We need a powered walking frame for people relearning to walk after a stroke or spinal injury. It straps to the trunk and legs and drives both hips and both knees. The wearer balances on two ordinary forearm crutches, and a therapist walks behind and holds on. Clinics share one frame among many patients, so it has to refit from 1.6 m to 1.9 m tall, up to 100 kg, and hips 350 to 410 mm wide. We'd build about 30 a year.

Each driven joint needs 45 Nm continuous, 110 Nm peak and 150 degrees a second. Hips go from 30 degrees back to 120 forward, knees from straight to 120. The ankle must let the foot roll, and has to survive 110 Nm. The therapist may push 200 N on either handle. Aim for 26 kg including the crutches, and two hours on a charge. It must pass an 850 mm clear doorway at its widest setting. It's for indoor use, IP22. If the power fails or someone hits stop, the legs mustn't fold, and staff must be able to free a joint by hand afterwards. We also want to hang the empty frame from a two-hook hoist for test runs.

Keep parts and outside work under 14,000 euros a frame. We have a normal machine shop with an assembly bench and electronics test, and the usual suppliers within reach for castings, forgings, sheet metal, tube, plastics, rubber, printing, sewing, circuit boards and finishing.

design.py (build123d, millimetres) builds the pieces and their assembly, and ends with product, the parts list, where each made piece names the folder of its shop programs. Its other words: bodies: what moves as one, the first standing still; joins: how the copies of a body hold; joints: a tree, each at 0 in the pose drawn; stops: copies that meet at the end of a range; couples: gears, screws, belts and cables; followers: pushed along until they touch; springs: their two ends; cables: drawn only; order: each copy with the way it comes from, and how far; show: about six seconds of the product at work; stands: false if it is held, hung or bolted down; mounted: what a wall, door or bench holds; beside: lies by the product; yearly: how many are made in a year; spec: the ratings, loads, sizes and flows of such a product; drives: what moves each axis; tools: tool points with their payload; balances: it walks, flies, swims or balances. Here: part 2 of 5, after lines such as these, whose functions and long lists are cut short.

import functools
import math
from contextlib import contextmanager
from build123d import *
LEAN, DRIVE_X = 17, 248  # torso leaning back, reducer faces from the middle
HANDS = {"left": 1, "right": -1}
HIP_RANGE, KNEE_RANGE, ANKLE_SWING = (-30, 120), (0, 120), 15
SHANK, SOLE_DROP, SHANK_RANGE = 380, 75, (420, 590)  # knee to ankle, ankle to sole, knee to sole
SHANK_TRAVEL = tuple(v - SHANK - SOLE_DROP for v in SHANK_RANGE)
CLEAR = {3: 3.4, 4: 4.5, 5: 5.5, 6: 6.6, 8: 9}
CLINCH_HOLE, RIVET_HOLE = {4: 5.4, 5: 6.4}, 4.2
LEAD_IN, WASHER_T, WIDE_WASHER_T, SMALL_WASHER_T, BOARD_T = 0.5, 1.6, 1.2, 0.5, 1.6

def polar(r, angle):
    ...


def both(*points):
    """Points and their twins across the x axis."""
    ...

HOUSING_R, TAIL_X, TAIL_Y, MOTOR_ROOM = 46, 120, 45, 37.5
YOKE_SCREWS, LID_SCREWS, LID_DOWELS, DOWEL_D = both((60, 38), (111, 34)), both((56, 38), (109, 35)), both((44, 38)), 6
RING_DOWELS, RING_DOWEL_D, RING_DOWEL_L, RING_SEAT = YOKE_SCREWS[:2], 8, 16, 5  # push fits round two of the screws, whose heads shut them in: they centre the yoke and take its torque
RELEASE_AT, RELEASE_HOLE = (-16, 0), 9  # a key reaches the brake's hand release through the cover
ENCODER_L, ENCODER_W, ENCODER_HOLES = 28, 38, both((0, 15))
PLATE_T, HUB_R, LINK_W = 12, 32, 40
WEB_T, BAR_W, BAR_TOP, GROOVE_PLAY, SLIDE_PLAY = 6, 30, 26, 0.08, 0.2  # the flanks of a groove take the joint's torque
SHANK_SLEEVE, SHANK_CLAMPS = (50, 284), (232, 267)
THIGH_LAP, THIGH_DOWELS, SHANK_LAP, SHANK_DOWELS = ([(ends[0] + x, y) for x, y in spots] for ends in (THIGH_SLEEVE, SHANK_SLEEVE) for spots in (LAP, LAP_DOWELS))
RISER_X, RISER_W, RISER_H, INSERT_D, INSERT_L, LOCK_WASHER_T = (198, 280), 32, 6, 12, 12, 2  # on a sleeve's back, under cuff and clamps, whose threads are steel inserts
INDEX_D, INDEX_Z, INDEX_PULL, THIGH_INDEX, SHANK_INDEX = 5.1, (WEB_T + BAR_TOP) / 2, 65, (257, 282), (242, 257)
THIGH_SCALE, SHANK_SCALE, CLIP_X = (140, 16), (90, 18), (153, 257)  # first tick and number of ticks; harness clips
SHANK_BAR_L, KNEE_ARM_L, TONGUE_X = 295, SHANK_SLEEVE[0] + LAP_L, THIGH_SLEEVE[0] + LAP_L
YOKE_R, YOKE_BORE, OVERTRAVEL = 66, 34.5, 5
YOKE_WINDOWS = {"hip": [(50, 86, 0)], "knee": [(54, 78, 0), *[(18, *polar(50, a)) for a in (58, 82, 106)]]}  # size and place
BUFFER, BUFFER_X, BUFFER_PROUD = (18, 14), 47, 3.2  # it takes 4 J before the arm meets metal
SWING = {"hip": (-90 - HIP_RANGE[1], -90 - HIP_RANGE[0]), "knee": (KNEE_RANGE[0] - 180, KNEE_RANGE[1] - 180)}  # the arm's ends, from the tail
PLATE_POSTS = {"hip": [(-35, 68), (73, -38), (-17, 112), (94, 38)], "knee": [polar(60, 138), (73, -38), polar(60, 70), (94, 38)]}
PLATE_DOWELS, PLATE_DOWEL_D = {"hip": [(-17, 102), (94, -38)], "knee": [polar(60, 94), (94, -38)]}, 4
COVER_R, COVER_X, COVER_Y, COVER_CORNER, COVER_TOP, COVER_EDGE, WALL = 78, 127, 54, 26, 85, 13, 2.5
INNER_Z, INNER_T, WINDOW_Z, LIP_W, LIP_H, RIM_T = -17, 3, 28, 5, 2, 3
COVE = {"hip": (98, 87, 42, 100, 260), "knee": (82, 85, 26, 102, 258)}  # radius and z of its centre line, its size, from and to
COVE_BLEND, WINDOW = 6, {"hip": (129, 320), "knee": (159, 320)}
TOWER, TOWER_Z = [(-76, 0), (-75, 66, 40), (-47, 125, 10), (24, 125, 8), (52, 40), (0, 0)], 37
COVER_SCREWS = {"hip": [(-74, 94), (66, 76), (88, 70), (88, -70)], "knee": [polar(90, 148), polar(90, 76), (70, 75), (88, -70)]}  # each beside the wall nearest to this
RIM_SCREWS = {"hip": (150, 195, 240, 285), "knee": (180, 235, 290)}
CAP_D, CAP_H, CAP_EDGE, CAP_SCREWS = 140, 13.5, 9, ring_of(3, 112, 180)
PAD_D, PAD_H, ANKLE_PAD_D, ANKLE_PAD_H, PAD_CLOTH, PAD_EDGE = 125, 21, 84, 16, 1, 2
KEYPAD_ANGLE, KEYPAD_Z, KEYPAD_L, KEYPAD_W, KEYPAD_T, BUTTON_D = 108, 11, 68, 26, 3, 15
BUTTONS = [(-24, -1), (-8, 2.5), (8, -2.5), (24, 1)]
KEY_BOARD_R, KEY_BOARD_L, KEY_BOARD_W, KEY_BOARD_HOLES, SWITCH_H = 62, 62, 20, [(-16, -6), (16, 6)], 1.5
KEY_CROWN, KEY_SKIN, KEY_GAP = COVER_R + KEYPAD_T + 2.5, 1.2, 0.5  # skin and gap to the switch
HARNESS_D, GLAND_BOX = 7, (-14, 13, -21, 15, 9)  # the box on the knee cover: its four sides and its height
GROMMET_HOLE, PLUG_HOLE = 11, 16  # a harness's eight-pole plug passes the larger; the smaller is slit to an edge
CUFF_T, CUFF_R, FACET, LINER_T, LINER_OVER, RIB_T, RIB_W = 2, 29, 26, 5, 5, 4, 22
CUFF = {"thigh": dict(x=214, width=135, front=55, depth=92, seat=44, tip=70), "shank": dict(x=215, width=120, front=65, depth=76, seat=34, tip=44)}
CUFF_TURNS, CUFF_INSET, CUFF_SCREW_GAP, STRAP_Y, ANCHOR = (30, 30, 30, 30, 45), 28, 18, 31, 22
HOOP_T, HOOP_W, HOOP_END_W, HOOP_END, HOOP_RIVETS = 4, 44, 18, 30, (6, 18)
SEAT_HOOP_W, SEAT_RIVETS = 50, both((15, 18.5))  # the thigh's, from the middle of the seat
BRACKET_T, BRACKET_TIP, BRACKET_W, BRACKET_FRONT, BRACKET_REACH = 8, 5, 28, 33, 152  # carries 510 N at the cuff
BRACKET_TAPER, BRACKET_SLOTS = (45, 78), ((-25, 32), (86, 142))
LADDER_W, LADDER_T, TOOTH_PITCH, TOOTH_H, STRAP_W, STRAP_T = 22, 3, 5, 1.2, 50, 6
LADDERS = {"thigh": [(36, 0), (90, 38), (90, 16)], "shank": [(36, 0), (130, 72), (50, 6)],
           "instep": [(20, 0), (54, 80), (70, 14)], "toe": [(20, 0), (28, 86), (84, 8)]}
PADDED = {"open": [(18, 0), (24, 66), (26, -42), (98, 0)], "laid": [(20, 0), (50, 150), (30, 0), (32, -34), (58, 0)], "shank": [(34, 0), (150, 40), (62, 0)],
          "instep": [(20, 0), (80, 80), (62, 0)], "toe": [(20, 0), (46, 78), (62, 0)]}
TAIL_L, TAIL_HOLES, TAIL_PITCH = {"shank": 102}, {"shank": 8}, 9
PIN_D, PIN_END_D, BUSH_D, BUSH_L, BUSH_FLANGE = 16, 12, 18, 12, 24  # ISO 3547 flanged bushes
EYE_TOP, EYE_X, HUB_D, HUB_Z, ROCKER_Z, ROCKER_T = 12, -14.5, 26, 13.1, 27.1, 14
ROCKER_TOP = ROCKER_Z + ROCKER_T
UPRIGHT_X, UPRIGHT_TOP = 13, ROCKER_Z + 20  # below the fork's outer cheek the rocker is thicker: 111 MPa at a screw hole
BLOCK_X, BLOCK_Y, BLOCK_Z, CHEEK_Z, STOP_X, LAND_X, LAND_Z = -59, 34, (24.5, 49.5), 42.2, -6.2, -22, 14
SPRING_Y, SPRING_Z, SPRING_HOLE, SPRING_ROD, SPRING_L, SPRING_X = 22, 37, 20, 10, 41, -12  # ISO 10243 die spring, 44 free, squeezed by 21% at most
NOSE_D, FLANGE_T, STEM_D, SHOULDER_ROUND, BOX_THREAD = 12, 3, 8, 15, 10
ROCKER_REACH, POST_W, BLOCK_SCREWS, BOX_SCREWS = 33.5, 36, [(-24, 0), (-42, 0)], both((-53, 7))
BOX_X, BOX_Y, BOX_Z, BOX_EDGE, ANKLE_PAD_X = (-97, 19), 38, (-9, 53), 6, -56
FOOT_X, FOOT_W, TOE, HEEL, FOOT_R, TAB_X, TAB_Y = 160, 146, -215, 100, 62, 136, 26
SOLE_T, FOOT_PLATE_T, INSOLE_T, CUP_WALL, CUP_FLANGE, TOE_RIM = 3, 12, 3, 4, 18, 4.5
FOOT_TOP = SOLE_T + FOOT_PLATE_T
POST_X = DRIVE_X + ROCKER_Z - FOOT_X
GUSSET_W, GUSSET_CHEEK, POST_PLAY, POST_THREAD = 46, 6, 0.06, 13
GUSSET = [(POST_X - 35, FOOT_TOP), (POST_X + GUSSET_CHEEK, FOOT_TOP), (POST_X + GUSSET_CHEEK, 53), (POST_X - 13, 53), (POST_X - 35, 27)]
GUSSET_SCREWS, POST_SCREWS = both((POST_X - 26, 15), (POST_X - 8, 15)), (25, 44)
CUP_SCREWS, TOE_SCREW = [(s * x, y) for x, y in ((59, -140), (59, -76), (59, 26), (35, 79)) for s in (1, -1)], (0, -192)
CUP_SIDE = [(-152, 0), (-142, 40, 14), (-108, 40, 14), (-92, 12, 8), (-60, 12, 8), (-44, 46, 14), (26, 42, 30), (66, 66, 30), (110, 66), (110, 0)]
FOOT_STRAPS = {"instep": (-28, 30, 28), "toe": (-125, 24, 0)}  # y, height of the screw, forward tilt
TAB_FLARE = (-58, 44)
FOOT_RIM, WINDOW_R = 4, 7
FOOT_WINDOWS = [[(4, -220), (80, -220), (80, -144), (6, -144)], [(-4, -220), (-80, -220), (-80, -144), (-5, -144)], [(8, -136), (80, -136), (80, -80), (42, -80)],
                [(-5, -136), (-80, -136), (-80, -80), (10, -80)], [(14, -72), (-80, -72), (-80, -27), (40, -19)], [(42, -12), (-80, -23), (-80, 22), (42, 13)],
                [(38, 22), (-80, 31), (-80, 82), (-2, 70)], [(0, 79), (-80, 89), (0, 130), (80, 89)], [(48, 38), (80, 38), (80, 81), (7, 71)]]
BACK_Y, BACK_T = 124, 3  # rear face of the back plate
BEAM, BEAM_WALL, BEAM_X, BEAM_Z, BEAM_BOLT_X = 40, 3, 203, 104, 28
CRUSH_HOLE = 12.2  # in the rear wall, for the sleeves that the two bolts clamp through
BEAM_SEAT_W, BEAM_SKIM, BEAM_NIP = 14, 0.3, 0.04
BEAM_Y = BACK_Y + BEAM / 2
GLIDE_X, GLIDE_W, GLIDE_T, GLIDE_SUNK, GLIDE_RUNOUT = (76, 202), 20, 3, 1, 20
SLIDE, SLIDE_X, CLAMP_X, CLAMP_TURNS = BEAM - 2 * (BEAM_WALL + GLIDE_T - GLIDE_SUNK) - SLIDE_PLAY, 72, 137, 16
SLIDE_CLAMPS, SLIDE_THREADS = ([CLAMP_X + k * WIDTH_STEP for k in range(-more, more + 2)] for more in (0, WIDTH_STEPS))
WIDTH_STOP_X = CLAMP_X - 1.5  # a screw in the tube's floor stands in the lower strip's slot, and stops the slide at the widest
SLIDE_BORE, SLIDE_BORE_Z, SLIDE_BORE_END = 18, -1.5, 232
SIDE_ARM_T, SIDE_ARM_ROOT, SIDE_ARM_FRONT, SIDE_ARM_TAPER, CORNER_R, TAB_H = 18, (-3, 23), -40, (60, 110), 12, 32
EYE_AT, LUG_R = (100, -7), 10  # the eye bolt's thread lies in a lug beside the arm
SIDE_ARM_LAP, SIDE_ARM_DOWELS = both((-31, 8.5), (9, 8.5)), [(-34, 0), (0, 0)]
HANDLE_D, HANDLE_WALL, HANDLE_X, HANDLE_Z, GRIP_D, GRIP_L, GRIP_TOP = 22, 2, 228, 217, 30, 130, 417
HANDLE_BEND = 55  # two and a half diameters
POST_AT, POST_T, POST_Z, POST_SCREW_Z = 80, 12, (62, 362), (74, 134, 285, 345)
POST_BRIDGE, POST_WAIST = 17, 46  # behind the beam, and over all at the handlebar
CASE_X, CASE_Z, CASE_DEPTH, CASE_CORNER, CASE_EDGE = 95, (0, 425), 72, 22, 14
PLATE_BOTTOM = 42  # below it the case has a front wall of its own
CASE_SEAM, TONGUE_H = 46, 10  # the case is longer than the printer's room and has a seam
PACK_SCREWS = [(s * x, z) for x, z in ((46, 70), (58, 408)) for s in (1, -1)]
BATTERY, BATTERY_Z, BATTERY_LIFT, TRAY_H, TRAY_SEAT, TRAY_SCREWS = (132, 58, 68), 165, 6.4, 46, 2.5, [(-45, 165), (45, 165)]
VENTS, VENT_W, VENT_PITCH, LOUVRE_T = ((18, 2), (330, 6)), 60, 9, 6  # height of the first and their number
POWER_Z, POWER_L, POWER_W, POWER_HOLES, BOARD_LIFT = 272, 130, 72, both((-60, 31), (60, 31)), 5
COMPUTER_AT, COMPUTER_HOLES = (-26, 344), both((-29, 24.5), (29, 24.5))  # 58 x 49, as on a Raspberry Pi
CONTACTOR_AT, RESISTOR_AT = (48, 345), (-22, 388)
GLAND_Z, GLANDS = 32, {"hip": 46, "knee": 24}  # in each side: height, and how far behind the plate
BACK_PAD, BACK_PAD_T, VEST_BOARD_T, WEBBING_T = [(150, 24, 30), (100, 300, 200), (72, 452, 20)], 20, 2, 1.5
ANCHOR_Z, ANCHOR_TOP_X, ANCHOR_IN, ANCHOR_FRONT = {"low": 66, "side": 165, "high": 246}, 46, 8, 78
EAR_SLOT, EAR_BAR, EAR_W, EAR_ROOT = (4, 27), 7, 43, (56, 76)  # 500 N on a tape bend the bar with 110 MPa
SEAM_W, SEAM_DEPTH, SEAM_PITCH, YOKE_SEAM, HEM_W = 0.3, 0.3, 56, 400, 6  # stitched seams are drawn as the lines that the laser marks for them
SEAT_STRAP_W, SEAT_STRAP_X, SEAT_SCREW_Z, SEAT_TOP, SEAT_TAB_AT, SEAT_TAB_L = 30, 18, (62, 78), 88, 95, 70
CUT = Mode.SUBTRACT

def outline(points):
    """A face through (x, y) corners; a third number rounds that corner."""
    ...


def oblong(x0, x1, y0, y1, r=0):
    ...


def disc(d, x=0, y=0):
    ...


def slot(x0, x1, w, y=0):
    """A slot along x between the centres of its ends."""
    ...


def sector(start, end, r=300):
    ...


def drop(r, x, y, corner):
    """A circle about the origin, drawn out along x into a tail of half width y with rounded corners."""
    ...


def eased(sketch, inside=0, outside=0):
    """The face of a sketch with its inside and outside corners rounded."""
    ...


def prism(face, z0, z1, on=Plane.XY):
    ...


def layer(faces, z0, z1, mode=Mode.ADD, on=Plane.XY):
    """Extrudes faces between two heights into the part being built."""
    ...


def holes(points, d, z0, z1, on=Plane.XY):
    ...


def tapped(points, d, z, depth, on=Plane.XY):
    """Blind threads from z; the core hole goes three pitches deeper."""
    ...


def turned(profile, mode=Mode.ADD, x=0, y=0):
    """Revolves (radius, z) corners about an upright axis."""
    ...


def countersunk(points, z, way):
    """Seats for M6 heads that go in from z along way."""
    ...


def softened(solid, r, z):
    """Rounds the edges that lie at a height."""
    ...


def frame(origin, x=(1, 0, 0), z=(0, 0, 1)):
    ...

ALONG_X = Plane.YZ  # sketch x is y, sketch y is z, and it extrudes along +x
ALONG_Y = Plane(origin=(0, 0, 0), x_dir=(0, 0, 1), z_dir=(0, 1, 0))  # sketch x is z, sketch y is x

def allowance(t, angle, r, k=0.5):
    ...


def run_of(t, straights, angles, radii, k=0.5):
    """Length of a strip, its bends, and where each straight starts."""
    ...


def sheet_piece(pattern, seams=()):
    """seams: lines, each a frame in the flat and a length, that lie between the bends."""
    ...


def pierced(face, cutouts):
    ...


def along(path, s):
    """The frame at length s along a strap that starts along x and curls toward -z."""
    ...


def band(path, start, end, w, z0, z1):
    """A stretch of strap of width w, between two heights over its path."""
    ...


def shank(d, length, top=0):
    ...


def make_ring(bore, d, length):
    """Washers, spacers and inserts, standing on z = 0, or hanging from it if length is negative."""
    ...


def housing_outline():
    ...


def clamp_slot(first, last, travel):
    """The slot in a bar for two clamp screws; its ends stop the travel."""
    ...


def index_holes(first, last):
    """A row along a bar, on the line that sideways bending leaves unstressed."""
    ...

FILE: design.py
def stop_faces(joint):
    """Frames along the arm at its two stops, each with the side on which the yoke lies."""
    return [(Rot(0, 0, SWING[joint][0] - OVERTRAVEL), -1), (Rot(0, 0, SWING[joint][1] + OVERTRAVEL), 1)]


def buffer_frames(joint):
    return [turn * Pos(BUFFER_X, s * (LINK_W / 2 - BUFFER_PROUD + BUFFER[1] / 2)) for turn, s in stop_faces(joint)]


def yoke(joint, reach):
    """A flat ring round the hub, open where the arm swings: its two ends are the hard stops."""
    swept = [sector(SWING[joint][0], SWING[joint][1])] + [turn * oblong(0, 200, -LINK_W / 2, LINK_W / 2) for turn, _ in stop_faces(joint)]
    face = eased(disc(2 * YOKE_R) + housing_outline() + reach - swept - disc(2 * YOKE_BORE), inside=7, outside=2)
    layer(face, -PLATE_T / 2, PLATE_T / 2)
    layer([disc(*window) for window in YOKE_WINDOWS[joint]] + [seat * stop_buffer_flat()[0] for seat in buffer_frames(joint)], -PLATE_T, PLATE_T, CUT)
    holes(YOKE_SCREWS, CLEAR[6], -PLATE_T, PLATE_T)
    holes(RING_DOWELS, RING_DOWEL_D, -PLATE_T, PLATE_T)
    holes(PLATE_POSTS[joint], 4, -PLATE_T, PLATE_T)
    holes(PLATE_DOWELS[joint], PLATE_DOWEL_D, -PLATE_T, PLATE_T)


def make_knee_yoke():
    with BuildPart() as plate:
        yoke("knee", oblong(TAIL_X - 10, TONGUE_X, -LINK_W / 2, LINK_W / 2))
        holes(THIGH_LAP, 6, -PLATE_T, PLATE_T)
        holes(THIGH_DOWELS, DOWEL_D, -PLATE_T, PLATE_T)
        holes([(CLIP_X[0], 0)], 4, -PLATE_T, PLATE_T)
    return plate.part


def on_tab(points):
    """Places on the side arm, as the hip yoke has them."""
    return [(x, BEAM_Z + y) for x, y in points]


def make_hip_yoke():
    """A web as wide as the cover allows ties the tab for the side arm to the housing's screws."""
    top = BEAM_Z + TAB_H / 2
    with BuildPart() as plate:
        yoke("hip", outline([(-42, 41), (-38, top, 5), (16, top, 5), (36, 66), (70, 41), (0, 41)]))
        holes(on_tab(SIDE_ARM_LAP), CLEAR[6], -PLATE_T, PLATE_T)
        holes(on_tab(SIDE_ARM_DOWELS), DOWEL_D, -PLATE_T, PLATE_T)
    return plate.part


def make_stop_buffer():
    return sheet_piece(stop_buffer_flat())


def stop_buffer_flat():
    return oblong(-BUFFER[0] / 2, BUFFER[0] / 2, -BUFFER[1] / 2, BUFFER[1] / 2, 3.2), PLATE_T, []


def make_index_pin():
    """Ball-lock pin. The button in its head lets two balls beyond its grip fall in; they are left out"""
    with BuildPart() as pin:
        turned([(0, 15), (2.5, 15, 1), (2.5, 12), (5, 12, 1), (5, 9), (3.5, 8), (3.5, 3), (5, 2), (5, 0), *shank(5, LINK_W + 5)])
    return pin.part


def make_harness_clip():
    """A P-clip on a long foot."""
    with BuildPart() as clip:
        layer(slot(0, 27, 10), 0, 1.5)
        layer(disc(HARNESS_D + 3.4, HARNESS_D / 2 + 1.7, 28), -5, 5, on=ALONG_Y)
        holes([(HARNESS_D / 2 + 1.7, 28)], HARNESS_D + 0.4, -5, 5, ALONG_Y)
        holes([(0, 0)], CLEAR[4], 0, 1.5)
    return clip.part


# ================================================================ covers
def tower_outline(inset):
    return outline(TOWER) if not inset else Face(outline(TOWER).outer_wire().offset_2d(-inset, kind=Kind.INTERSECTION))


def cover_outline(inset=0):
    return drop(COVER_R - inset, COVER_X - inset, COVER_Y - inset, COVER_CORNER - inset)


def cove(joint, grow):
    """The hollow that runs round the front of a cover, with ball ends."""
    r, z, size, start, end = COVE[joint]
    ring = Solid.revolve(Plane.XZ * disc(2 * (size + grow), r, z), end - start, Axis.Z).rotate(Axis.Z, start)
    half = Plane.XZ * (disc(2 * (size + grow), r, z) & oblong(0, 2 * r, z - 2 * size, z)).faces()[0]
    return [ring] + [Solid.revolve(half, 180, Axis((r, 0, z), (s, 0, 0))).rotate(Axis.Z, a) for a, s in ((start, -1), (end, 1))]


@functools.cache
def cover_skin(joint, inset):
    """The outside of a cover, or with an inset the room in it."""
    low = INNER_Z - bool(inset)
    skin = softened(prism(cover_outline(inset), low, COVER_TOP - inset), COVER_EDGE - inset, COVER_TOP - inset)
    plain, hollows = skin.shell(), cove(joint, inset)
    for hollow in hollows:
        skin = skin - hollow
    brim = [e for e in skin.edges() if plain.distance_to(e @ 0.5) < 1e-3 and min(hollow.distance_to(e @ 0.5) for hollow in hollows) < 1e-3]
    skin = skin.fillet(COVE_BLEND - inset, brim)
    if joint == "hip":
        skin = skin + softened(prism(tower_outline(inset), low, TOWER_Z - inset), 6 - inset, TOWER_Z - inset)
    return skin


def keypad_frame():
    """x along the row of buttons, z out of the cover."""
    return Rot(0, 0, KEYPAD_ANGLE) * frame((0, 0, KEYPAD_Z), (0, 1, 0), (1, 0, 0))


def on_edge(face, near, z):
    """A frame on the wall that follows a face's outline, nearest to a point, with z out of the wall."""
    p = face.outer_wire().closest_points(Vertex(*near, 0))[0]
    return frame((p.X, p.Y, z), (0, 0, 1), (Vector(*near) - p).normalized())


def cover_screws(joint):
    spots = [(on_edge(outline(TOWER) if joint == "hip" and y > 72 and x < 60 else cover_outline(), (x, y), 0) * Pos(0, 0, -5)).position for x, y in COVER_SCREWS[joint]]
    return [(p.X, p.Y) for p in spots]


def grommet_frames(joint):
    """The knee's inlet; at the hip the knee harness's outlet and inlet, and the hip's own inlet."""
    if joint == "knee":
        return [on_edge(cover_outline(), (86, 80), -3) * Pos(0, 0, GLAND_BOX[4])]
    return [on_edge(outline(TOWER), near, z) for near, z in (((-68, 107), 8), ((48, 82), 8), ((45, 104), 26))]


def gland_box(inset):
    x0, x1, y0, y1, high = GLAND_BOX
    return prism(oblong(x0 + inset, x1 - inset, y0 + inset, y1 - inset, 4 - inset), -high - 2 - inset, -inset, Plane(grommet_frames("knee")[0]))


def cover(joint, hand=1):
    start, end = WINDOW[joint]
    skin, room = cover_skin(joint, 0), cover_skin(joint, WALL)
    plan = cover_outline(-LIP_H) + tower_outline(-LIP_H) if joint == "hip" else cover_outline(-LIP_H)
    lip = prism((plan & sector(start - 4, end + 4)).faces()[0], INNER_Z, WINDOW_Z + LIP_W)
    window = softened(prism(sector(start, end), INNER_Z - 1, WINDOW_Z), 4, WINDOW_Z)
    with BuildPart() as shell:
        add(skin)
        add([lip] if joint == "hip" else [lip, gland_box(0)])
        add([room] if joint == "hip" else [room, gland_box(WALL)], mode=CUT)
        layer([disc(9, *p) for p in cover_screws(joint)], INNER_Z, INNER_Z + 8)
        holes(cover_screws(joint), 4, INNER_Z, INNER_Z + 5.5)
        add(window, mode=CUT)
        holes([RELEASE_AT], RELEASE_HOLE, COVER_TOP - WALL, COVER_TOP)
        holes([(0, 0)], PLUG_HOLE, -WALL - 2, 2, Plane(grommet_frames(joint)[0]))
        if joint == "hip":
            for place, way in zip(grommet_frames(joint)[1:], (-90, 180)):
                holes([(0, 0)], GROMMET_HOLE, -WALL - 2, 2, Plane(place))
                layer(Rot(0, 0, way) * oblong(0, 14, -HARNESS_D / 2, HARNESS_D / 2), -WALL - 2, 2, CUT, Plane(place))
            layer(oblong(15, 60, BEAM_Z - TAB_H / 2 - 1, BEAM_Z + TAB_H / 2 + 1), INNER_Z, SIDE_ARM_T + 1, CUT)
        else:
            layer(oblong(TAIL_X, COVER_X + 5, -LINK_W / 2 - 1, LINK_W / 2 + 1), INNER_Z, BAR_TOP + 1, CUT)
            keys, posts, buttons = Plane(keypad_frame()), *([(x, hand * y) for x, y in spots] for spots in (KEY_BOARD_HOLES, BUTTONS))
            layer([disc(7.5, *p) for p in posts], KEY_BOARD_R + BOARD_T, COVER_R - 3.2, on=keys)
            holes(posts, 4, KEY_BOARD_R, KEY_BOARD_R + BOARD_T + 6.5, keys)
            holes(buttons, 8, KEY_BOARD_R + 5, COVER_R + 1, keys)
    return shell.part


@functools.cache
def make_left_hip_cover():
    return cover("hip")


def make_right_hip_cover():
    return mirror(make_left_hip_cover(), Plane.XZ)


def make_left_knee_cover():
    return cover("knee")


def make_right_knee_cover():
    return mirror(cover("knee", -1), Plane.XZ)


def barrel(r):
    """A cylinder about the knee's axis, in the keypad's frame."""
    return prism(disc(2 * r), -2 * KEYPAD_W, 2 * KEYPAD_W, ALONG_Y)


def key_plugs(d, r, start=0):
    return [prism(disc(d, *p), start, 2 * COVER_R) & barrel(r) for p in BUTTONS]


def make_keypad():
    """Four hollow rubber keys on a strip that follows the cover; their crowns flex, and their stems reach the switches."""
    strip = prism(oblong(-KEYPAD_L / 2, KEYPAD_L / 2, -KEYPAD_W / 2, KEYPAD_W / 2, 7), 0, 2 * COVER_R) & barrel(COVER_R + KEYPAD_T)
    with BuildPart() as pad:
        add([strip, *key_plugs(BUTTON_D, KEY_CROWN)])
        add(barrel(COVER_R), mode=CUT)
        add(key_plugs(BUTTON_D - 2 * KEY_SKIN, KEY_CROWN - KEY_SKIN), mode=CUT)
        add(key_plugs(5, KEY_CROWN - KEY_SKIN / 2, KEY_BOARD_R + BOARD_T + SWITCH_H + KEY_GAP))
    return pad.part


def inner_plate_flat(joint):
    plan = cover_outline() + outline(TOWER) if joint == "hip" else cover_outline()
    cutouts = [oblong(-11, 11, -16, 48, 6), eased(disc(98) & oblong(21, 60, -12, 60), outside=4)]  # it is closed on the side that overhangs the arm
    for points, d in ((PLATE_POSTS[joint], CLEAR[4]), (PLATE_DOWELS[joint], PLATE_DOWEL_D), (cover_screws(joint) + rim_screws(joint), CLEAR[3]), (CAP_SCREWS + [(y, x) for x, y in ENCODER_HOLES], 3)):
        cutouts += [disc(d, *p) for p in points]
    return pierced(plan.faces()[0], cutouts), INNER_T, []


def make_hip_plate():
    return sheet_piece(inner_plate_flat("hip"))


def make_knee_plate():
    return sheet_piece(inner_plate_flat("knee"))


def rim_screws(joint):
    return [polar(COVER_R - 4, a) for a in RIM_SCREWS[joint]]


def rim_flat(joint):
    """The inner side of the window's lip; it stays on the plate when the cover comes off."""
    start, end = WINDOW[joint]
    arc = (cover_outline(-LIP_H) - cover_outline(9)) & sector(start + 0.3, end - 0.3)
    return pierced(eased(arc, outside=1), [disc(4, *p) for p in rim_screws(joint)]), RIM_T, []


def make_hip_rim():
    return sheet_piece(rim_flat("hip"))


def make_knee_rim():
    return sheet_piece(rim_flat("knee"))


def make_pad_cap():
    """Covers the joint encoder and carries the round pad."""
    r = CAP_D / 2
    with BuildPart() as cap:
        turned([(0, CAP_H), (r, CAP_H, CAP_EDGE), (r, 0), (r - 2, 0), (r - 2, CAP_H - 2, CAP_EDGE - 2), (0, CAP_H - 2)])
        layer([disc(11, *p) for p in CAP_SCREWS], 0, CAP_H - 1)
        holes(CAP_SCREWS, 7, 3, CAP_H)
        holes(CAP_SCREWS, CLEAR[3], 0, 3)
    return cap.part


def pad_foam_flat(d, h):
    return disc(d - 2 * PAD_CLOTH), h - PAD_CLOTH, []


def cushion(face, h, edge):
    """The shape that a cloth is stretched over."""
    return softened(prism(face, 0, h), edge, h)


def pad_form(d, h):
    return cushion(pad_foam_flat(d, h)[0], h - PAD_CLOTH, PAD_EDGE)


def pad_cloth(d, h):
    """It draws the foam's edge round; a seam runs round its face, and one round its side."""
    face = d - 2 * (PAD_EDGE + PAD_CLOTH + SEAM_W)
    with BuildPart() as cloth:
        add(cushion(disc(d), h, PAD_EDGE + PAD_CLOTH))
        add(pad_form(d, h), mode=CUT)
        layer([pierced(disc(face), [disc(face - 2 * SEAM_W)])], h - SEAM_DEPTH, h, CUT)
        layer([pierced(disc(d + 1), [disc(d - 2 * SEAM_DEPTH)])], h / 2, h / 2 + SEAM_W, CUT)
    return cloth.part


def make_joint_pad():
    return sheet_piece(pad_foam_flat(PAD_D, PAD_H))


def make_joint_pad_cloth():
    return pad_cloth(PAD_D, PAD_H)


def make_ankle_pad():
    return sheet_piece(pad_foam_flat(ANKLE_PAD_D, ANKLE_PAD_H))


def make_ankle_pad_cloth():
    return pad_cloth(ANKLE_PAD_D, ANKLE_PAD_H)

# ================================================================ ankle and foot
def shank_bar_index():
    return index_holes(*(SHANK_INDEX[0] + SOLE_DROP - length for length in SHANK_RANGE[::-1]))


def make_shank_bar():
    """Its lower end is stepped down to the eye that is the inner cheek of the ankle's fork."""
    half = BAR_W / 2
    with BuildPart() as bar:
        layer(outline([(-SHANK_BAR_L, -half, 3), (half, -half, half), (half, half, half), (-SHANK_BAR_L, half, 3)]), WEB_T, BAR_TOP)
        layer(oblong(EYE_X, half, -half, half), EYE_TOP, BAR_TOP, CUT)
        layer(clamp_slot(SHANK_CLAMPS[0] - SHANK, SHANK_CLAMPS[1] - SHANK, (-SHANK_TRAVEL[1], -SHANK_TRAVEL[0])), WEB_T, BAR_TOP, CUT)
        holes(shank_bar_index(), INDEX_D, -BAR_W, BAR_W, ALONG_Y)
        holes(BLOCK_SCREWS, 8, WEB_T, BAR_TOP)
        holes([(0, 0)], PIN_D, WEB_T, EYE_TOP)
    return bar.part


def spring_seats():
    return [(s * SPRING_Y, SPRING_Z) for s in (1, -1)]


def make_spring_block():
    """Outer cheek of the ankle's fork; it holds both springs, and a land on each side of the bar stops the rocker."""
    (z0, z1), groove = BLOCK_Z, (BAR_W + SLIDE_PLAY) / 2
    with BuildPart() as block:
        layer(oblong(BLOCK_X, STOP_X, -BLOCK_Y, BLOCK_Y, 1), z0, z1)
        layer(outline([(LAND_X, -BLOCK_Y), (STOP_X, -BLOCK_Y, 1), (STOP_X, BLOCK_Y, 1), (LAND_X, BLOCK_Y)]), LAND_Z, z0)
        layer(eased(oblong(BLOCK_X + 5, STOP_X, -BLOCK_Y + 3, BLOCK_Y - 3) + slot(-20, 0, 22), inside=4.2), CHEEK_Z, z1)
        layer(oblong(BLOCK_X - 1, 0, -groove, groove), LAND_Z, BAR_TOP, CUT)
        holes([(0, 0)], HUB_D + 2, LAND_Z, CHEEK_Z)
        holes([(0, 0)], PIN_END_D, CHEEK_Z, z1)
        holes(BLOCK_SCREWS, CLEAR[8], z0, z1)
        holes(BLOCK_SCREWS, 14, z1 - 8.5, z1)
        tapped(BOX_SCREWS, 4, z1, -BOX_THREAD)
        holes(spring_seats(), SPRING_HOLE, SPRING_X - SPRING_L, 0, ALONG_X)
        holes(spring_seats(), STEM_D, BLOCK_X, SPRING_X, ALONG_X)
    return block.part


def post_holes():
    return [(SOLE_DROP - z, 0) for z in POST_SCREWS]


def make_ankle_rocker():
    """Stands on the foot plate and turns on the pin. A plunger bears on each shoulder, which rolls over into a slant that meets the block flat."""
    foot = SOLE_DROP - FOOT_TOP
    land = -STOP_X / math.sin(math.radians(ANKLE_SWING))
    shoulder = [(0, land, SHOULDER_ROUND), ((ROCKER_REACH - land) * math.tan(math.radians(ANKLE_SWING)), ROCKER_REACH), (9, ROCKER_REACH), (16, POST_W / 2)]
    with BuildPart() as rocker:
        for half, z0, z1 in ((shoulder, HUB_Z, ROCKER_Z), (shoulder + [(foot, POST_W / 2)], ROCKER_Z, ROCKER_TOP)):
            layer(eased(outline(half + [(x, -y, *r) for x, y, *r in half[::-1]]) + disc(HUB_D), inside=3.2), z0, z1)
        layer(oblong(UPRIGHT_X, foot, -POST_W / 2, POST_W / 2), ROCKER_TOP, UPRIGHT_TOP)
        holes([(0, 0)], BUSH_D, HUB_Z, ROCKER_TOP)
        holes(post_holes(), CLEAR[8], ROCKER_Z, UPRIGHT_TOP)
    return rocker.part


def make_ankle_bush():
    with BuildPart() as bush:
        turned([(PIN_D / 2 + 0.015, 1), (BUSH_FLANGE / 2, 1), (BUSH_FLANGE / 2, 0), (BUSH_D / 2, 0), (BUSH_D / 2, 1 - BUSH_L), (PIN_D / 2 + 0.015, 1 - BUSH_L)])
    return bush.part


def pin_profile():
    r, end, top = PIN_D / 2 - 0.01, PIN_END_D / 2 - 0.01, BLOCK_Z[1] - 0.1
    return [(r - LEAD_IN, WEB_T), (r, WEB_T + LEAD_IN), (r, CHEEK_Z - LEAD_IN), (r - LEAD_IN, CHEEK_Z), (end, CHEEK_Z), (end, top - LEAD_IN), (end - LEAD_IN, top)]


def make_ankle_pin():
    """Its screw draws the shoulder against the outer cheek, so the fork isn't pinched."""
    with BuildPart() as pin:
        turned([(0, WEB_T), *pin_profile(), (0, pin_profile()[-1][1])])
        tapped([(0, 0)], 6, pin_profile()[-1][1], -12)
    return pin.part


def make_ankle_spring():
    return make_ring(SPRING_ROD + 0.2, SPRING_HOLE - 0.6, SPRING_L)


def plunger_profile():
    """From the nose, along z: flange, the spigot that centres the spring, and stem."""
    nose, flange, spigot, stem, seat = NOSE_D / 2, SPRING_HOLE / 2 - 0.1, SPRING_ROD / 2 - 0.1, STEM_D / 2 - 0.05, -SPRING_X
    return [(nose - LEAD_IN, 0), (nose, LEAD_IN), (nose, seat - FLANGE_T), (flange, seat - FLANGE_T), (flange, seat), (spigot, seat), (spigot, seat + 4),
            (stem, seat + 5), (stem, -BLOCK_X - LEAD_IN), (stem - LEAD_IN, -BLOCK_X)]


def make_spring_plunger():
    with BuildPart() as plunger:
        turned([(0, 0), *plunger_profile(), (0, -BLOCK_X)])
        tapped([(0, 0)], 5, -BLOCK_X, -11)
    return plunger.part


def make_ankle_box():
    (x0, x1), (z0, z1) = BOX_X, BOX_Z

    def block(inset):
        solid = prism(oblong(x0 + inset, x1 + inset, inset - BOX_Y, BOX_Y - inset), z0 + inset, z1 - inset)
        return solid.fillet(BOX_EDGE - inset, [e for e in solid.edges() if e.center().X < x1 - 1])

    with BuildPart() as box:
        add(block(0))
        add(block(WALL), mode=CUT)
        layer([disc(11, *p) for p in BOX_SCREWS], BLOCK_Z[1], z1 - 1)
        holes(BOX_SCREWS, CLEAR[4], BLOCK_Z[1], z1)
        holes([(0, 0)], 19, BLOCK_Z[1], z1)
        layer([oblong(-LINK_W / 2 - 1, LINK_W / 2 + 1, -1, BAR_TOP + 1, 1), oblong(-9.5, 9.5, BAR_TOP - 2, BAR_TOP + 11, 2)], x0 - 1, x0 + WALL + 1, CUT, ALONG_X)
        layer(oblong(-RISER_W / 2 - 1, RISER_W / 2 + 1, z0 + WALL, 0), x0 - 1, x0 + BOX_EDGE, CUT, ALONG_X)
        holes(spring_seats(), 5.5, x0 - 1, x0 + WALL + 1, ALONG_X)  # for oiling the plungers
        layer(slot(x0 - 10, SHANK_CLAMPS[1] - SHANK - SHANK_TRAVEL[0], 9), BAR_TOP + 10, z1, CUT)  # a key reaches the lower clamp screw at the shortest shank
    return box.part


def foot_outline(inset=0):
    return oblong(inset - FOOT_W / 2, FOOT_W / 2 - inset, TOE + inset, HEEL - inset, FOOT_R - inset)


def foot_and_tab():
    """The tab flares into the plate, where the ankle's moment twists it."""
    tab = outline([(0, TAB_FLARE[0]), (FOOT_W / 2 - 10, TAB_FLARE[0]), (POST_X - 8, -TAB_Y, 20), (TAB_X, -TAB_Y, 6),
                   (TAB_X, TAB_Y, 6), (POST_X - 20, TAB_Y, 20), (FOOT_W / 2 - 10, TAB_FLARE[1]), (0, TAB_FLARE[1])])
    return eased(foot_outline() + tab, inside=12)


def make_foot_plate():
    """Countersunk on both faces, so that it serves either foot."""
    edges = [(outline(window) & foot_outline(FOOT_RIM)).faces()[0].outer_wire() for window in FOOT_WINDOWS]
    with BuildPart() as plate:
        layer(foot_and_tab(), 0, FOOT_PLATE_T)
        layer([Face(edge.offset_2d(-WINDOW_R, kind=Kind.INTERSECTION).offset_2d(WINDOW_R)) for edge in edges], 0, FOOT_PLATE_T, CUT)
        holes(GUSSET_SCREWS, CLEAR[6], 0, FOOT_PLATE_T)
        countersunk(GUSSET_SCREWS, 0, 1)
        countersunk(GUSSET_SCREWS, FOOT_PLATE_T, -1)
        holes(CUP_SCREWS + [TOE_SCREW], 4, 0, FOOT_PLATE_T)
    return plate.part


def sole_flat():
    """Soling rubber; it closes the plate's windows, and a key reaches the bracket's screws through it."""
    return pierced(foot_and_tab(), [disc(7, *p) for p in GUSSET_SCREWS]), SOLE_T, []


def make_sole():
    return sheet_piece(sole_flat())


def insole_flat():
    toe = foot_outline(6) & oblong(-FOOT_W, FOOT_W, TOE, CUP_SIDE[0][0] - 1)
    return pierced(eased(toe + foot_outline(CUP_FLANGE + 2), inside=2, outside=2), [disc(CLEAR[4], *TOE_SCREW)]), INSOLE_T, []


def make_insole():
    return sheet_piece(insole_flat())


def make_foot_bracket():
    """The rocker stands in its groove, whose cheeks take the ankle's moment."""
    groove = (POST_W + POST_PLAY) / 2
    with BuildPart() as bracket:
        layer(outline(GUSSET), -GUSSET_W / 2, GUSSET_W / 2, on=Plane.XZ)
        layer(oblong(POST_X, POST_X + GUSSET_CHEEK, -groove, groove), 0, SOLE_DROP, CUT)
        tapped(GUSSET_SCREWS, 6, FOOT_TOP, 12)
        tapped([(0, z) for z in POST_SCREWS], 8, POST_X, -POST_THREAD, ALONG_X)
    return bracket.part


def make_heel_cup():
    """Heel wall and the four strap lugs, on a flange; a low rim runs on round the toe."""
    wall = prism(pierced(foot_outline(1), [foot_outline(1 + CUP_WALL)]), 0, 80) + prism(pierced(foot_outline(1), [foot_outline(1 + CUP_FLANGE)]), 0, INSOLE_T)
    with BuildPart() as cup:
        add(wall)
        layer(outline(CUP_SIDE), -FOOT_W, FOOT_W, Mode.INTERSECT, ALONG_X)
        layer([pierced(foot_outline(1), [foot_outline(1 + CUP_WALL)])], 0, TOE_RIM)
        holes(CUP_SCREWS, CLEAR[4], 0, INSOLE_T)
        holes([(y, z) for y, z, _ in FOOT_STRAPS.values()], CLEAR[5], -FOOT_W, FOOT_W, ALONG_X)
    return cup.part


# ================================================================ cuffs and straps
def cuff_run(limb, t=CUFF_T, r=CUFF_R, over=0):
    """Flat length, bends and straights of a cuff: down the outer side, under the limb and up the inner side."""
    size = CUFF[limb]
    curve = CUFF_R + CUFF_T + FACET * (math.cos(math.radians(30)) + math.cos(math.radians(60)))
    first = size["front"] + size["depth"] - curve
    return run_of(t, [first + over, FACET, FACET, size["seat"], FACET, size["tip"] + over], CUFF_TURNS, [r] * len(CUFF_TURNS))


def hoop_run(limb):
    """The hoop lies round the outside of a shell's bends."""
    straights = [HOOP_END, FACET, FACET, CUFF[limb]["seat"]] + [FACET, HOOP_END] * (limb == "shank")
    turns = CUFF_TURNS[:len(straights) - 1]
    return run_of(HOOP_T, straights, turns, [CUFF_R + CUFF_T] * len(turns))


def hoop_spots(limb, t, bends, starts):
    """In the flat of hoop, shell or liner: the two nuts on the seat, and the rivets at each end of the hoop."""
    first, seat = bends[0][0] - allowance(t, *bends[0][2:]) / 2, starts[3] + CUFF[limb]["seat"] / 2
    far = [(starts[-1] + HOOP_END - x, 0) for x in HOOP_RIVETS] if limb == "shank" else [(seat + x, y) for x, y in SEAT_RIVETS]
    return [(seat + s * CUFF_SCREW_GAP / 2, 0) for s in (1, -1)], [(first - HOOP_END + x, 0) for x in HOOP_RIVETS], far


def cuff_hoop_flat(limb):
    """Takes the straps' pull from the shell's side walls round to the bracket."""
    length, bends, starts = hoop_run(limb)
    nuts, near, far = hoop_spots(limb, HOOP_T, bends, starts)
    half = [(0, HOOP_END_W / 2, 5), (HOOP_END - 2, HOOP_END_W / 2)]
    if limb == "shank":
        half += [(starts[3] + 2, HOOP_W / 2), (starts[3] + CUFF[limb]["seat"] - 2, HOOP_W / 2), (starts[-1] + 2, HOOP_END_W / 2), (length, HOOP_END_W / 2, 5)]
    else:
        half += [(starts[3] + 2, SEAT_HOOP_W / 2), (length, SEAT_HOOP_W / 2, 5)]
    return pierced(outline(half + [(x, -y, *r) for x, y, *r in half[::-1]]), [disc(CLINCH_HOLE[5], *p) for p in nuts] + [disc(RIVET_HOLE, *p) for p in near + far]), HOOP_T, bends


def make_cuff_hoop():
    return sheet_piece(cuff_hoop_flat("shank"))


def make_thigh_hoop():
    return sheet_piece(cuff_hoop_flat("thigh"))


def strap_spots(limb):
    """In the shell's flat: the screws of the ladders and of the padded straps."""
    return both((ANCHOR, STRAP_Y)), both((cuff_run(limb)[0] - ANCHOR, STRAP_Y))


def cuff_shell_flat(limb):
    length, bends, starts = cuff_run(limb)
    (nuts, near, far), (outer, inner) = hoop_spots(limb, CUFF_T, bends, starts), strap_spots(limb)
    cutouts = [disc(d, *p) for d, points in ((10, nuts), (RIVET_HOLE, near + far), (CLEAR[5], outer + inner)) for p in points]
    return pierced(oblong(0, length, -CUFF[limb]["width"] / 2, CUFF[limb]["width"] / 2, 16), cutouts), CUFF_T, bends


def liner_run(limb):
    return cuff_run(limb, LINER_T, CUFF_R - LINER_T, LINER_OVER)


def liner_flat(limb):
    length, bends, starts = liner_run(limb)
    half, (_, near, far) = CUFF[limb]["width"] / 2 + LINER_OVER, hoop_spots(limb, LINER_T, bends, starts)
    cutouts = [disc(8, *p) for p in near + far] + [disc(12, *p) for p in both((ANCHOR + LINER_OVER, STRAP_Y), (length - ANCHOR - LINER_OVER, STRAP_Y))]
    return pierced(oblong(0, length, -half, half, 20), cutouts), LINER_T, bends


def liner_seams(limb):
    """The hem along its edges and across its ends."""
    length, bends, starts = liner_run(limb)
    half, ends = CUFF[limb]["width"] / 2 + LINER_OVER, [bend[0] - allowance(LINER_T, *bend[2:]) / 2 for bend in bends]
    runs = zip([20, *starts[1:]], [*ends, length - 20])
    edges = [(Pos((x0 + x1) / 2, s * (half - HEM_W)) * Rot(0, 0, 90), x1 - x0 - 1) for x0, x1 in runs for s in (1, -1)]
    return edges + [(Pos(x, 0), 2 * (half - 20)) for x in (HEM_W / 2, length - HEM_W / 2)]


def rib_flat(limb, w=RIB_W):
    return oblong(-w / 2, w / 2, 4 - CUFF[limb]["width"] / 2, CUFF[limb]["width"] / 2 - 4, 6), RIB_T, []


def make_thigh_shell():
    return sheet_piece(cuff_shell_flat("thigh"))


def make_shank_shell():
    return sheet_piece(cuff_shell_flat("shank"))


def make_thigh_liner():
    return sheet_piece(liner_flat("thigh"), liner_seams("thigh"))


def make_shank_liner():
    return sheet_piece(liner_flat("shank"), liner_seams("shank"))


def make_thigh_rib():
    return sheet_piece(rib_flat("thigh"))


def make_shank_rib():
    return sheet_piece(rib_flat("shank"))


def bracket_back():
    """x of the face that the cuff's hoop lies on."""
    return BRACKET_FRONT + CUFF["thigh"]["depth"] + HOOP_T


def make_cuff_bracket():
    """An angle with a slot in each leg: one sets the cuff's depth, the other how far in it sits."""
    t, x, (deep, inward), end = BRACKET_T, bracket_back(), BRACKET_SLOTS, BRACKET_T - BRACKET_REACH
    profile = outline([(0, 0, 2), (x, 0, 8), (x, end, 1), (x + BRACKET_TIP, end, 1), (x + BRACKET_TIP, t - BRACKET_TAPER[1], 20), (x + t, t - BRACKET_TAPER[0], 20), (x + t, t, 14), (0, t, 2)])
    with BuildPart() as bracket:
        layer(profile, -BRACKET_W / 2, BRACKET_W / 2, on=Plane.XZ)
        layer(slot(*(BRACKET_FRONT + v for v in deep), CLEAR[5]), 0, t, CUT)
        layer(Rot(0, 0, 90) * slot(t - inward[1], t - inward[0], CLEAR[5]), x, x + t, CUT, ALONG_X)
    return bracket.part


def path_length(path):
    return sum(length for length, _ in path)


def make_ladder(where):
    """Toothed strap of a snowboard binding, from its screw hole to its tapered tip. The square face of each tooth looks toward that hole."""
    path = LADDERS[where]
    half = TOOTH_PITCH / 2 - 0.4
    tooth = prism(outline([(-0.5, -half), (-0.5, half), (-0.2, half), (TOOTH_H, -half)]), 1 - LADDER_W / 2, LADDER_W / 2 - 1, ALONG_Y)
    with BuildPart() as ladder:
        add(band(path, 0, path_length(path), LADDER_W, 0, LADDER_T))
        layer(disc(LADDER_W), 0, LADDER_T)
        add([along(path, s) * Pos(0, 0, LADDER_T) * tooth for s in range(path[0][0] + 2, path_length(path) - 6, TOOTH_PITCH)])
        layer([outline([(-14, s * LADDER_W / 2), (1, s * LADDER_W / 4), (1, s * LADDER_W)]) for s in (1, -1)], -2, 2 * LADDER_T, CUT, Plane(along(path, path_length(path))))
        holes([(0, 0)], 4.2, 0, LADDER_T)
    return ladder.part


def ratchet_frame(where):
    return along(PADDED[where], path_length(PADDED[where]) - 32) * Pos(0, 0, LADDER_T)


def make_padded_strap(where):
    """Adjuster tail with a row of holes, stitched pad with a rounded far end and two D-slots, and an elastic keeper; a long tail has a keeper and a screw of its own."""
    path = PADDED[where]
    end, start = path_length(path), TAIL_L.get(where, path[0][0] + 22)
    pad, hem = LADDER_T - STRAP_T, STRAP_W / 2 - 4
    with BuildPart() as strap:
        add(band(path, 0, start, LADDER_W, 0, LADDER_T))
        layer(disc(LADDER_W), 0, LADDER_T)
        add(band(path, start, end - STRAP_W / 2, STRAP_W, pad, LADDER_T))
        add(band(path, start - 7, start, STRAP_W - 14, pad, LADDER_T))
        layer(disc(STRAP_W), pad, LADDER_T, on=Plane(along(path, end - STRAP_W / 2)))
        for z in (pad, LADDER_T):
            add([Pos(0, s * hem) * band(path, start + 3, end - STRAP_W / 2, 1, z - 0.5, z + 0.5) for s in (1, -1)], mode=CUT)
            layer([(pierced(disc(2 * hem + 1), [disc(2 * hem - 1)]) & oblong(0, STRAP_W, -STRAP_W, STRAP_W)).faces()[0]], z - 0.5, z + 0.5, CUT, Plane(along(path, end - STRAP_W / 2)))
        if end - start > 100:
            add(band(path, start + 24, start + 56, STRAP_W + 2, pad - 1, LADDER_T + 1.5))
            for s, turn in ((20, 0), (62, 180)):
                layer(Rot(0, 0, turn) * eased(disc(20) & oblong(-11, 2, -11, 11), outside=2), -8, 8, CUT, Plane(along(path, start + s)))
        if where in TAIL_L:
            add(band(path, start - 22, start - 2, STRAP_W - 10, pad - 1, LADDER_T + 1.5))
            layer(disc(10), pad - 0.8, LADDER_T + 1.5, on=Plane(along(path, start + 3.5)))
        for k in range(TAIL_HOLES.get(where, 3)):
            holes([(0, 0)], 4.2, -1, LADDER_T + 1, Plane(along(path, 10 + TAIL_PITCH * k)))
        holes([(0, 0)], 4.2, 0, LADDER_T)
        holes([(0, 0)], 4.2, -STRAP_T, 0, Plane(ratchet_frame(where)))
    return strap.part


RATCHET_PINS = ((-14, 13), (3, 12), (17, 11))


def make_ratchet_base():
    """Channel through which the ladder runs, with pawl and release."""
    cheek = outline([(-20, 0), (23, 0), (23, 15, 5), (-20, 19, 5)])
    with BuildPart() as base:
        layer(oblong(-20, 23, -14, 14), 0, 1.5)
        for y in (-14, 12):
            layer(cheek, y, y + 2, on=Plane.XZ)
        layer([disc(4.5, *p) for p in RATCHET_PINS], -15, 15, on=Plane.XZ)
        layer(outline([(11, 9.5), (22, 9.5), (33, 19, 1), (31, 21, 1), (13, 15)]), -10, 10, on=Plane.XZ)
        holes([(0, 0)], 4.2, 0, 1.5)
    return base.part


def make_ratchet_lever():
    with BuildPart() as lever:
        layer(outline([(-20, -15, 3), (-62, -12, 7), (-62, 12, 7), (-20, 15, 3), (-4, 15), (-4, -15)]), 19.2, 22.2)
        layer([oblong(-38, -20, -8, 8, 3), slot(-55, -47, 4, 5), slot(-55, -47, 4, -5)], 19, 23, CUT)
        layer(disc(11, *RATCHET_PINS[0]) + oblong(-18, -8, 13, 20), -11.9, 11.9, on=Plane.XZ)
        holes(RATCHET_PINS[:1], 4.5, -12, 12, Plane.XZ)
    return lever.part


# ================================================================ pelvic frame
def make_pelvic_beam():
    """Square tube of drawn E355 steel, stress-relieved; its rear wall has two holes at each end for the screws that set the hip width. Its y is down."""
    half, bore = BEAM / 2, BEAM / 2 - BEAM_WALL
    with BuildPart() as beam:
        layer(pierced(oblong(-half, half, -half, half), [oblong(-bore, bore, -bore, bore)]), -BEAM_X, BEAM_X, on=ALONG_X)
        skin = (oblong(-BEAM, BEAM, -half, BEAM) - oblong(BEAM_SKIM - half, half - BEAM_SKIM, -BEAM, half - BEAM_SKIM)).faces()[0]
        for x in (POST_AT, -POST_AT):
            layer(skin, x - BEAM_SEAT_W / 2, x + BEAM_SEAT_W / 2, CUT, ALONG_X)
        holes([(s * x, 0) for x in SLIDE_CLAMPS for s in (1, -1)], CLEAR[6], 0, half)
        holes([(0, s * WIDTH_STOP_X) for s in (1, -1)], 3, 0, half, ALONG_Y)
        holes([(s * BEAM_BOLT_X, 0) for s in (1, -1)], CLEAR[6], -half, 0)
        holes([(s * BEAM_BOLT_X, 0) for s in (1, -1)], CRUSH_HOLE, 0, half)
    return beam.part


def glide_frames():
    return [Rot(90 * k, 0, 0) * Pos(0, 0, SLIDE / 2 - GLIDE_SUNK) for k in range(4)]


def glide_outline(grow=0):
    return oblong(GLIDE_X[0] - grow, GLIDE_X[1] + grow, -GLIDE_W / 2 - grow, GLIDE_W / 2 + grow, 7 + grow)


def glide_strip_flat():
    return pierced(glide_outline(), [slot(SLIDE_THREADS[0], SLIDE_THREADS[-1], CLEAR[6])]), GLIDE_T, []


def make_glide_strip():
    return sheet_piece(glide_strip_flat())


def slide_frame():
    """In the side arm's frame: x along the beam from its middle, and z backward."""
    return frame((BEAM_Y, 0, -DRIVE_X), (0, 0, 1), (1, 0, 0))


def make_side_arm():
    """An angle in one piece: from the hip's yoke back to the beam, and on inside it as the slide. The eye bolt fits either face of its lug."""
    half, eye, lug, tip, (inner, outer) = SLIDE / 2, EYE_AT[0], EYE_AT[1] - LUG_R, SLIDE_X - DRIVE_X, SIDE_ARM_ROOT
    plan = outline([(SIDE_ARM_FRONT, 0), (eye - LUG_R - 3, 0, 8), (eye - LUG_R + 2, lug, LUG_R), (eye + LUG_R - 2, lug, LUG_R), (eye + LUG_R + 1, inner, 7), (BEAM_Y - half, inner, CORNER_R),
                    (BEAM_Y - half, tip, 1), (BEAM_Y + half, tip, 1), (BEAM_Y + half, outer, 3 * CORNER_R), (SIDE_ARM_TAPER[1], outer, 60),
                    (SIDE_ARM_TAPER[0], SIDE_ARM_T, 60), (SIDE_ARM_FRONT, SIDE_ARM_T, 2)])
    drilled = outline([(SLIDE_X, 0), (SLIDE_X, SLIDE_BORE / 2), (SLIDE_BORE_END, SLIDE_BORE / 2), (SLIDE_BORE_END + 0.3 * SLIDE_BORE, 0)])
    with BuildPart() as arm:
        layer(plan, -half, half, on=Plane.XZ)
        holes(SIDE_ARM_LAP, 6, 0, SIDE_ARM_T)
        holes(SIDE_ARM_DOWELS, DOWEL_D, 0, SIDE_ARM_T)
        holes([EYE_AT], 8, -half, half, Plane.XZ)
        for seat in glide_frames()[1::2]:
            layer(glide_outline(0.1), 0, GLIDE_SUNK, CUT, Plane(slide_frame() * seat))
        for seat in glide_frames()[::2]:
            layer(slot(*GLIDE_X, GLIDE_RUNOUT, GLIDE_RUNOUT / 2), -GLIDE_W / 2 - 0.1, GLIDE_W / 2 + 0.1, CUT, Plane(slide_frame() * seat * Plane.XZ.location))
        holes([(x, 0) for x in SLIDE_THREADS], 6, 0, half, Plane(slide_frame()))
        add(slide_frame() * Pos(0, 0, SLIDE_BORE_Z) * Solid.revolve(drilled, 360, Axis.X), mode=CUT)
    return arm.part


def make_eye_bolt():
    with BuildPart() as eye:
        turned([(0, 6), (7, 6), (10, 3), (10, 0), *shank(8, 13)])
        with Locations((0, 0, 18)):
            Torus(14, 4, rotation=(90, 0, 0))
    return eye.part


def make_back_post():
    """Stiffens the back plate, and takes beam and handlebar in notches. Its x is backward from the plate, its y up."""
    (z0, z1), notch, deep = POST_Z, BEAM / 2 - BEAM_SKIM, BEAM - BEAM_SKIM - BEAM_NIP
    back = BEAM + POST_BRIDGE
    side = outline([(0, z0), (POST_WAIST, z0, 10), (back, BEAM_Z - 28, 10), (back, BEAM_Z + 28, 14), (POST_WAIST, BEAM_Z + 56, 30), (POST_WAIST, HANDLE_Z + 14, 20), (19, HANDLE_Z + 62, 40), (14, z1, 4), (0, z1)])
    with BuildPart() as post:
        layer(side, -POST_T / 2, POST_T / 2)
        layer([oblong(-1, deep, BEAM_Z - notch, BEAM_Z + notch), slot(-20, HANDLE_D / 2 - 0.1, HANDLE_D + 0.2, HANDLE_Z)], -POST_T, POST_T, CUT)
        layer([oblong(10, POST_WAIST - 11, BEAM_Z + 40, HANDLE_Z - 22, 8), disc(16, 18, HANDLE_Z + 28)], -POST_T, POST_T, CUT)
        holes([(deep - 2, BEAM_Z + s * (notch - 2)) for s in (1, -1)], 6.6, -POST_T, POST_T)
        tapped([(z, 0) for z in POST_SCREW_Z], 5, 0, 9, ALONG_X)
        tapped([(HANDLE_Z, 0)], 6, HANDLE_D - 1, 13, ALONG_X)
    return post.part


def back_plate_spots():
    """Holes of the back plate by what they hold, as x and height."""
    power = [(x, POWER_Z + z) for x, z in POWER_HOLES]
    computer = [(COMPUTER_AT[0] + x, COMPUTER_AT[1] + z) for x, z in COMPUTER_HOLES]
    contactor = [(CONTACTOR_AT[0], CONTACTOR_AT[1] + s * 24) for s in (1, -1)]
    resistor = [(RESISTOR_AT[0] + s * 20, RESISTOR_AT[1] + s * 10.7) for s in (1, -1)]
    posts = [(s * POST_AT, z) for z in POST_SCREW_Z for s in (1, -1)]
    bolts = [(s * BEAM_BOLT_X, BEAM_Z) for s in (1, -1)] + [(s * POST_AT, HANDLE_Z) for s in (1, -1)]
    return dict(power=power, computer=computer, contactor=contactor, resistor=resistor, posts=posts, bolts=bolts)


def back_plate_threads():
    at = back_plate_spots()
    return {2.5: at["computer"], 3: at["power"] + at["resistor"]}


def clinch_spots():
    """The plate is too thin to be tapped M4."""
    return back_plate_spots()["contactor"] + TRAY_SCREWS + PACK_SCREWS


def anchor_frames(hand):
    """At the slots that hold the vest, in the plane of the plate, with x out over the pad's edge."""
    (x0, z0, _), (x1, z1, _), (_, top, _) = BACK_PAD
    slope = (x0 - x1) / (z1 - z0)
    edge = {name: (x0 - slope * (z - z0), z, math.degrees(math.atan(slope))) for name, z in ANCHOR_Z.items()} | {"top": (ANCHOR_TOP_X, top, 90)}
    return {name: Pos(hand * x, z) * Rot(0, 0, 90 + hand * (turn - 90)) * Pos(-ANCHOR_IN, 0) for name, (x, z, turn) in edge.items()}


def seat_screws():
    return [(hand * SEAT_STRAP_X, z) for hand in HANDS.values() for z in SEAT_SCREW_Z]

def back_plate_flat():
    """It has no window: it is the wall between the electrics and the wearer."""
    at = back_plate_spots()
    sizes = {**back_plate_threads(), CLINCH_HOLE[4]: clinch_spots(), CLINCH_HOLE[5]: seat_screws(), CLEAR[5]: at["posts"], CLEAR[6]: at["bolts"]}
    plate = outline([(-CASE_X, PLATE_BOTTOM, 4), (CASE_X, PLATE_BOTTOM, 4), (CASE_X, CASE_Z[1], CASE_CORNER), (-CASE_X, CASE_Z[1], CASE_CORNER)])
    anchors = [ear for side, hand in HANDS.items() for ear in (anchor_frames(hand) | {"side": side_tape_line(side)[0]}).values()]
    reach, root = EAR_ROOT
    ears = [ear * outline([(-reach, -root / 2), (EAR_BAR, -EAR_W / 2, 7), (EAR_BAR, EAR_W / 2, 7), (-reach, root / 2)]) for ear in anchors]
    slots = [ear * oblong(-EAR_SLOT[0], 0, -EAR_SLOT[1] / 2, EAR_SLOT[1] / 2, 1) for ear in anchors]
    face = eased((plate + ears) & oblong(-2 * CASE_X, 2 * CASE_X, PLATE_BOTTOM, 2 * CASE_Z[1]), inside=4)
    return pierced(face, slots + [disc(d, *p) for d, points in sizes.items() for p in points]), BACK_T, []


def make_back_plate():
    return sheet_piece(back_plate_flat())


def make_handlebar():
    """A U of tube in the xz plane; its wires leave by the hole in the middle."""
    rise = GRIP_TOP - 4 - HANDLE_Z
    with BuildPart() as bar:
        with BuildLine() as line:
            FilletPolyline((-HANDLE_X, 0, rise), (-HANDLE_X, 0, 0), (HANDLE_X, 0, 0), (HANDLE_X, 0, rise), radius=HANDLE_BEND)
        with BuildSketch(Plane(origin=(-HANDLE_X, 0, rise))):
            Circle(HANDLE_D / 2)
            Circle(HANDLE_D / 2 - HANDLE_WALL, mode=CUT)
        sweep(path=line.line)
        holes([(0, s * POST_AT) for s in (1, -1)], CLEAR[6], -HANDLE_D, HANDLE_D, ALONG_Y)
        holes([(0, 0)], 8, 0, HANDLE_D)
    return bar.part


def make_grip():
    """Push-on rubber grip with a collar at each end; its end wall takes the button."""
    r, bore = GRIP_D / 2, HANDLE_D / 2 - 0.3
    ribs = [(r - 0.5 * (k % 2), -16 - 4 * k) for k in range(25)]
    with BuildPart() as grip:
        turned([(3.4, 0), (r + 1.5, 0, 1.5), (r + 1.5, -10), (r, -10), *ribs, (r, 10 - GRIP_L), (r + 1.5, 10 - GRIP_L), (r + 1.5, -GRIP_L), (bore, -GRIP_L), (bore, -4), (3.4, -4)])
    return grip.part


def make_grip_button():
    with BuildPart() as button:
        turned([(0, 8), (2, 8), (2, 3), (3.5, 3), (3.5, 1.8), (5, 1.8), (5, 0), (3.5, 0), (3.5, -4), (4.75, -4), (4.75, -14), (0, -14)])
        layer(oblong(-3, 3, -0.3, 0.3), -19.1, -14)
    return button.part


# ================================================================ backpack
# Its pieces lie on the back plate: x to the wearer's right, y up from the hip axis, z backward.
def case_hull(inset):
    top = CASE_DEPTH - inset
    return softened(prism(oblong(inset - CASE_X, CASE_X - inset, CASE_Z[0] + inset, CASE_Z[1] - inset, CASE_CORNER - inset), 0, top), CASE_EDGE - inset, top)


def case_slice(inset, low, high, front=0):
    return case_hull(inset) & prism(oblong(-CASE_X, CASE_X, low, high), front, CASE_DEPTH)


def louvres(first, count):
    """Their slots rise inward, so that drips run out."""
    rows, inner = [first + VENT_PITCH * k for k in range(count)], CASE_DEPTH - LOUVRE_T
    layer(oblong(-VENT_W / 2 - 3, VENT_W / 2 + 3, first - 3, rows[-1] + LOUVRE_T + 8, 3), inner, CASE_DEPTH - 1)
    layer([outline([(y, CASE_DEPTH), (y + 5, CASE_DEPTH), (y + 5 + LOUVRE_T, inner), (y + LOUVRE_T, inner)]) for y in rows], -VENT_W / 2, VENT_W / 2, CUT, ALONG_X)


def make_backpack_bottom():
    """The case's lower end, with the harnesses' outlets; its tongue is bonded into the case."""
    with BuildPart() as bottom:
        add([case_slice(0, CASE_Z[0], CASE_SEAM), case_slice(WALL + 0.1, CASE_SEAM - 1, CASE_SEAM + TONGUE_H)])
        add([case_slice(WALL, CASE_Z[0], CASE_SEAM - 3, WALL), case_slice(WALL + 2, CASE_SEAM - 4, CASE_SEAM + TONGUE_H, WALL)], mode=CUT)
        for s in (1, -1):
            holes([(GLAND_Z, depth) for depth in GLANDS.values()], PLUG_HOLE, s * (CASE_X - 4), s * (CASE_X + 1), ALONG_X)
        louvres(*VENTS[0])
    return bottom.part
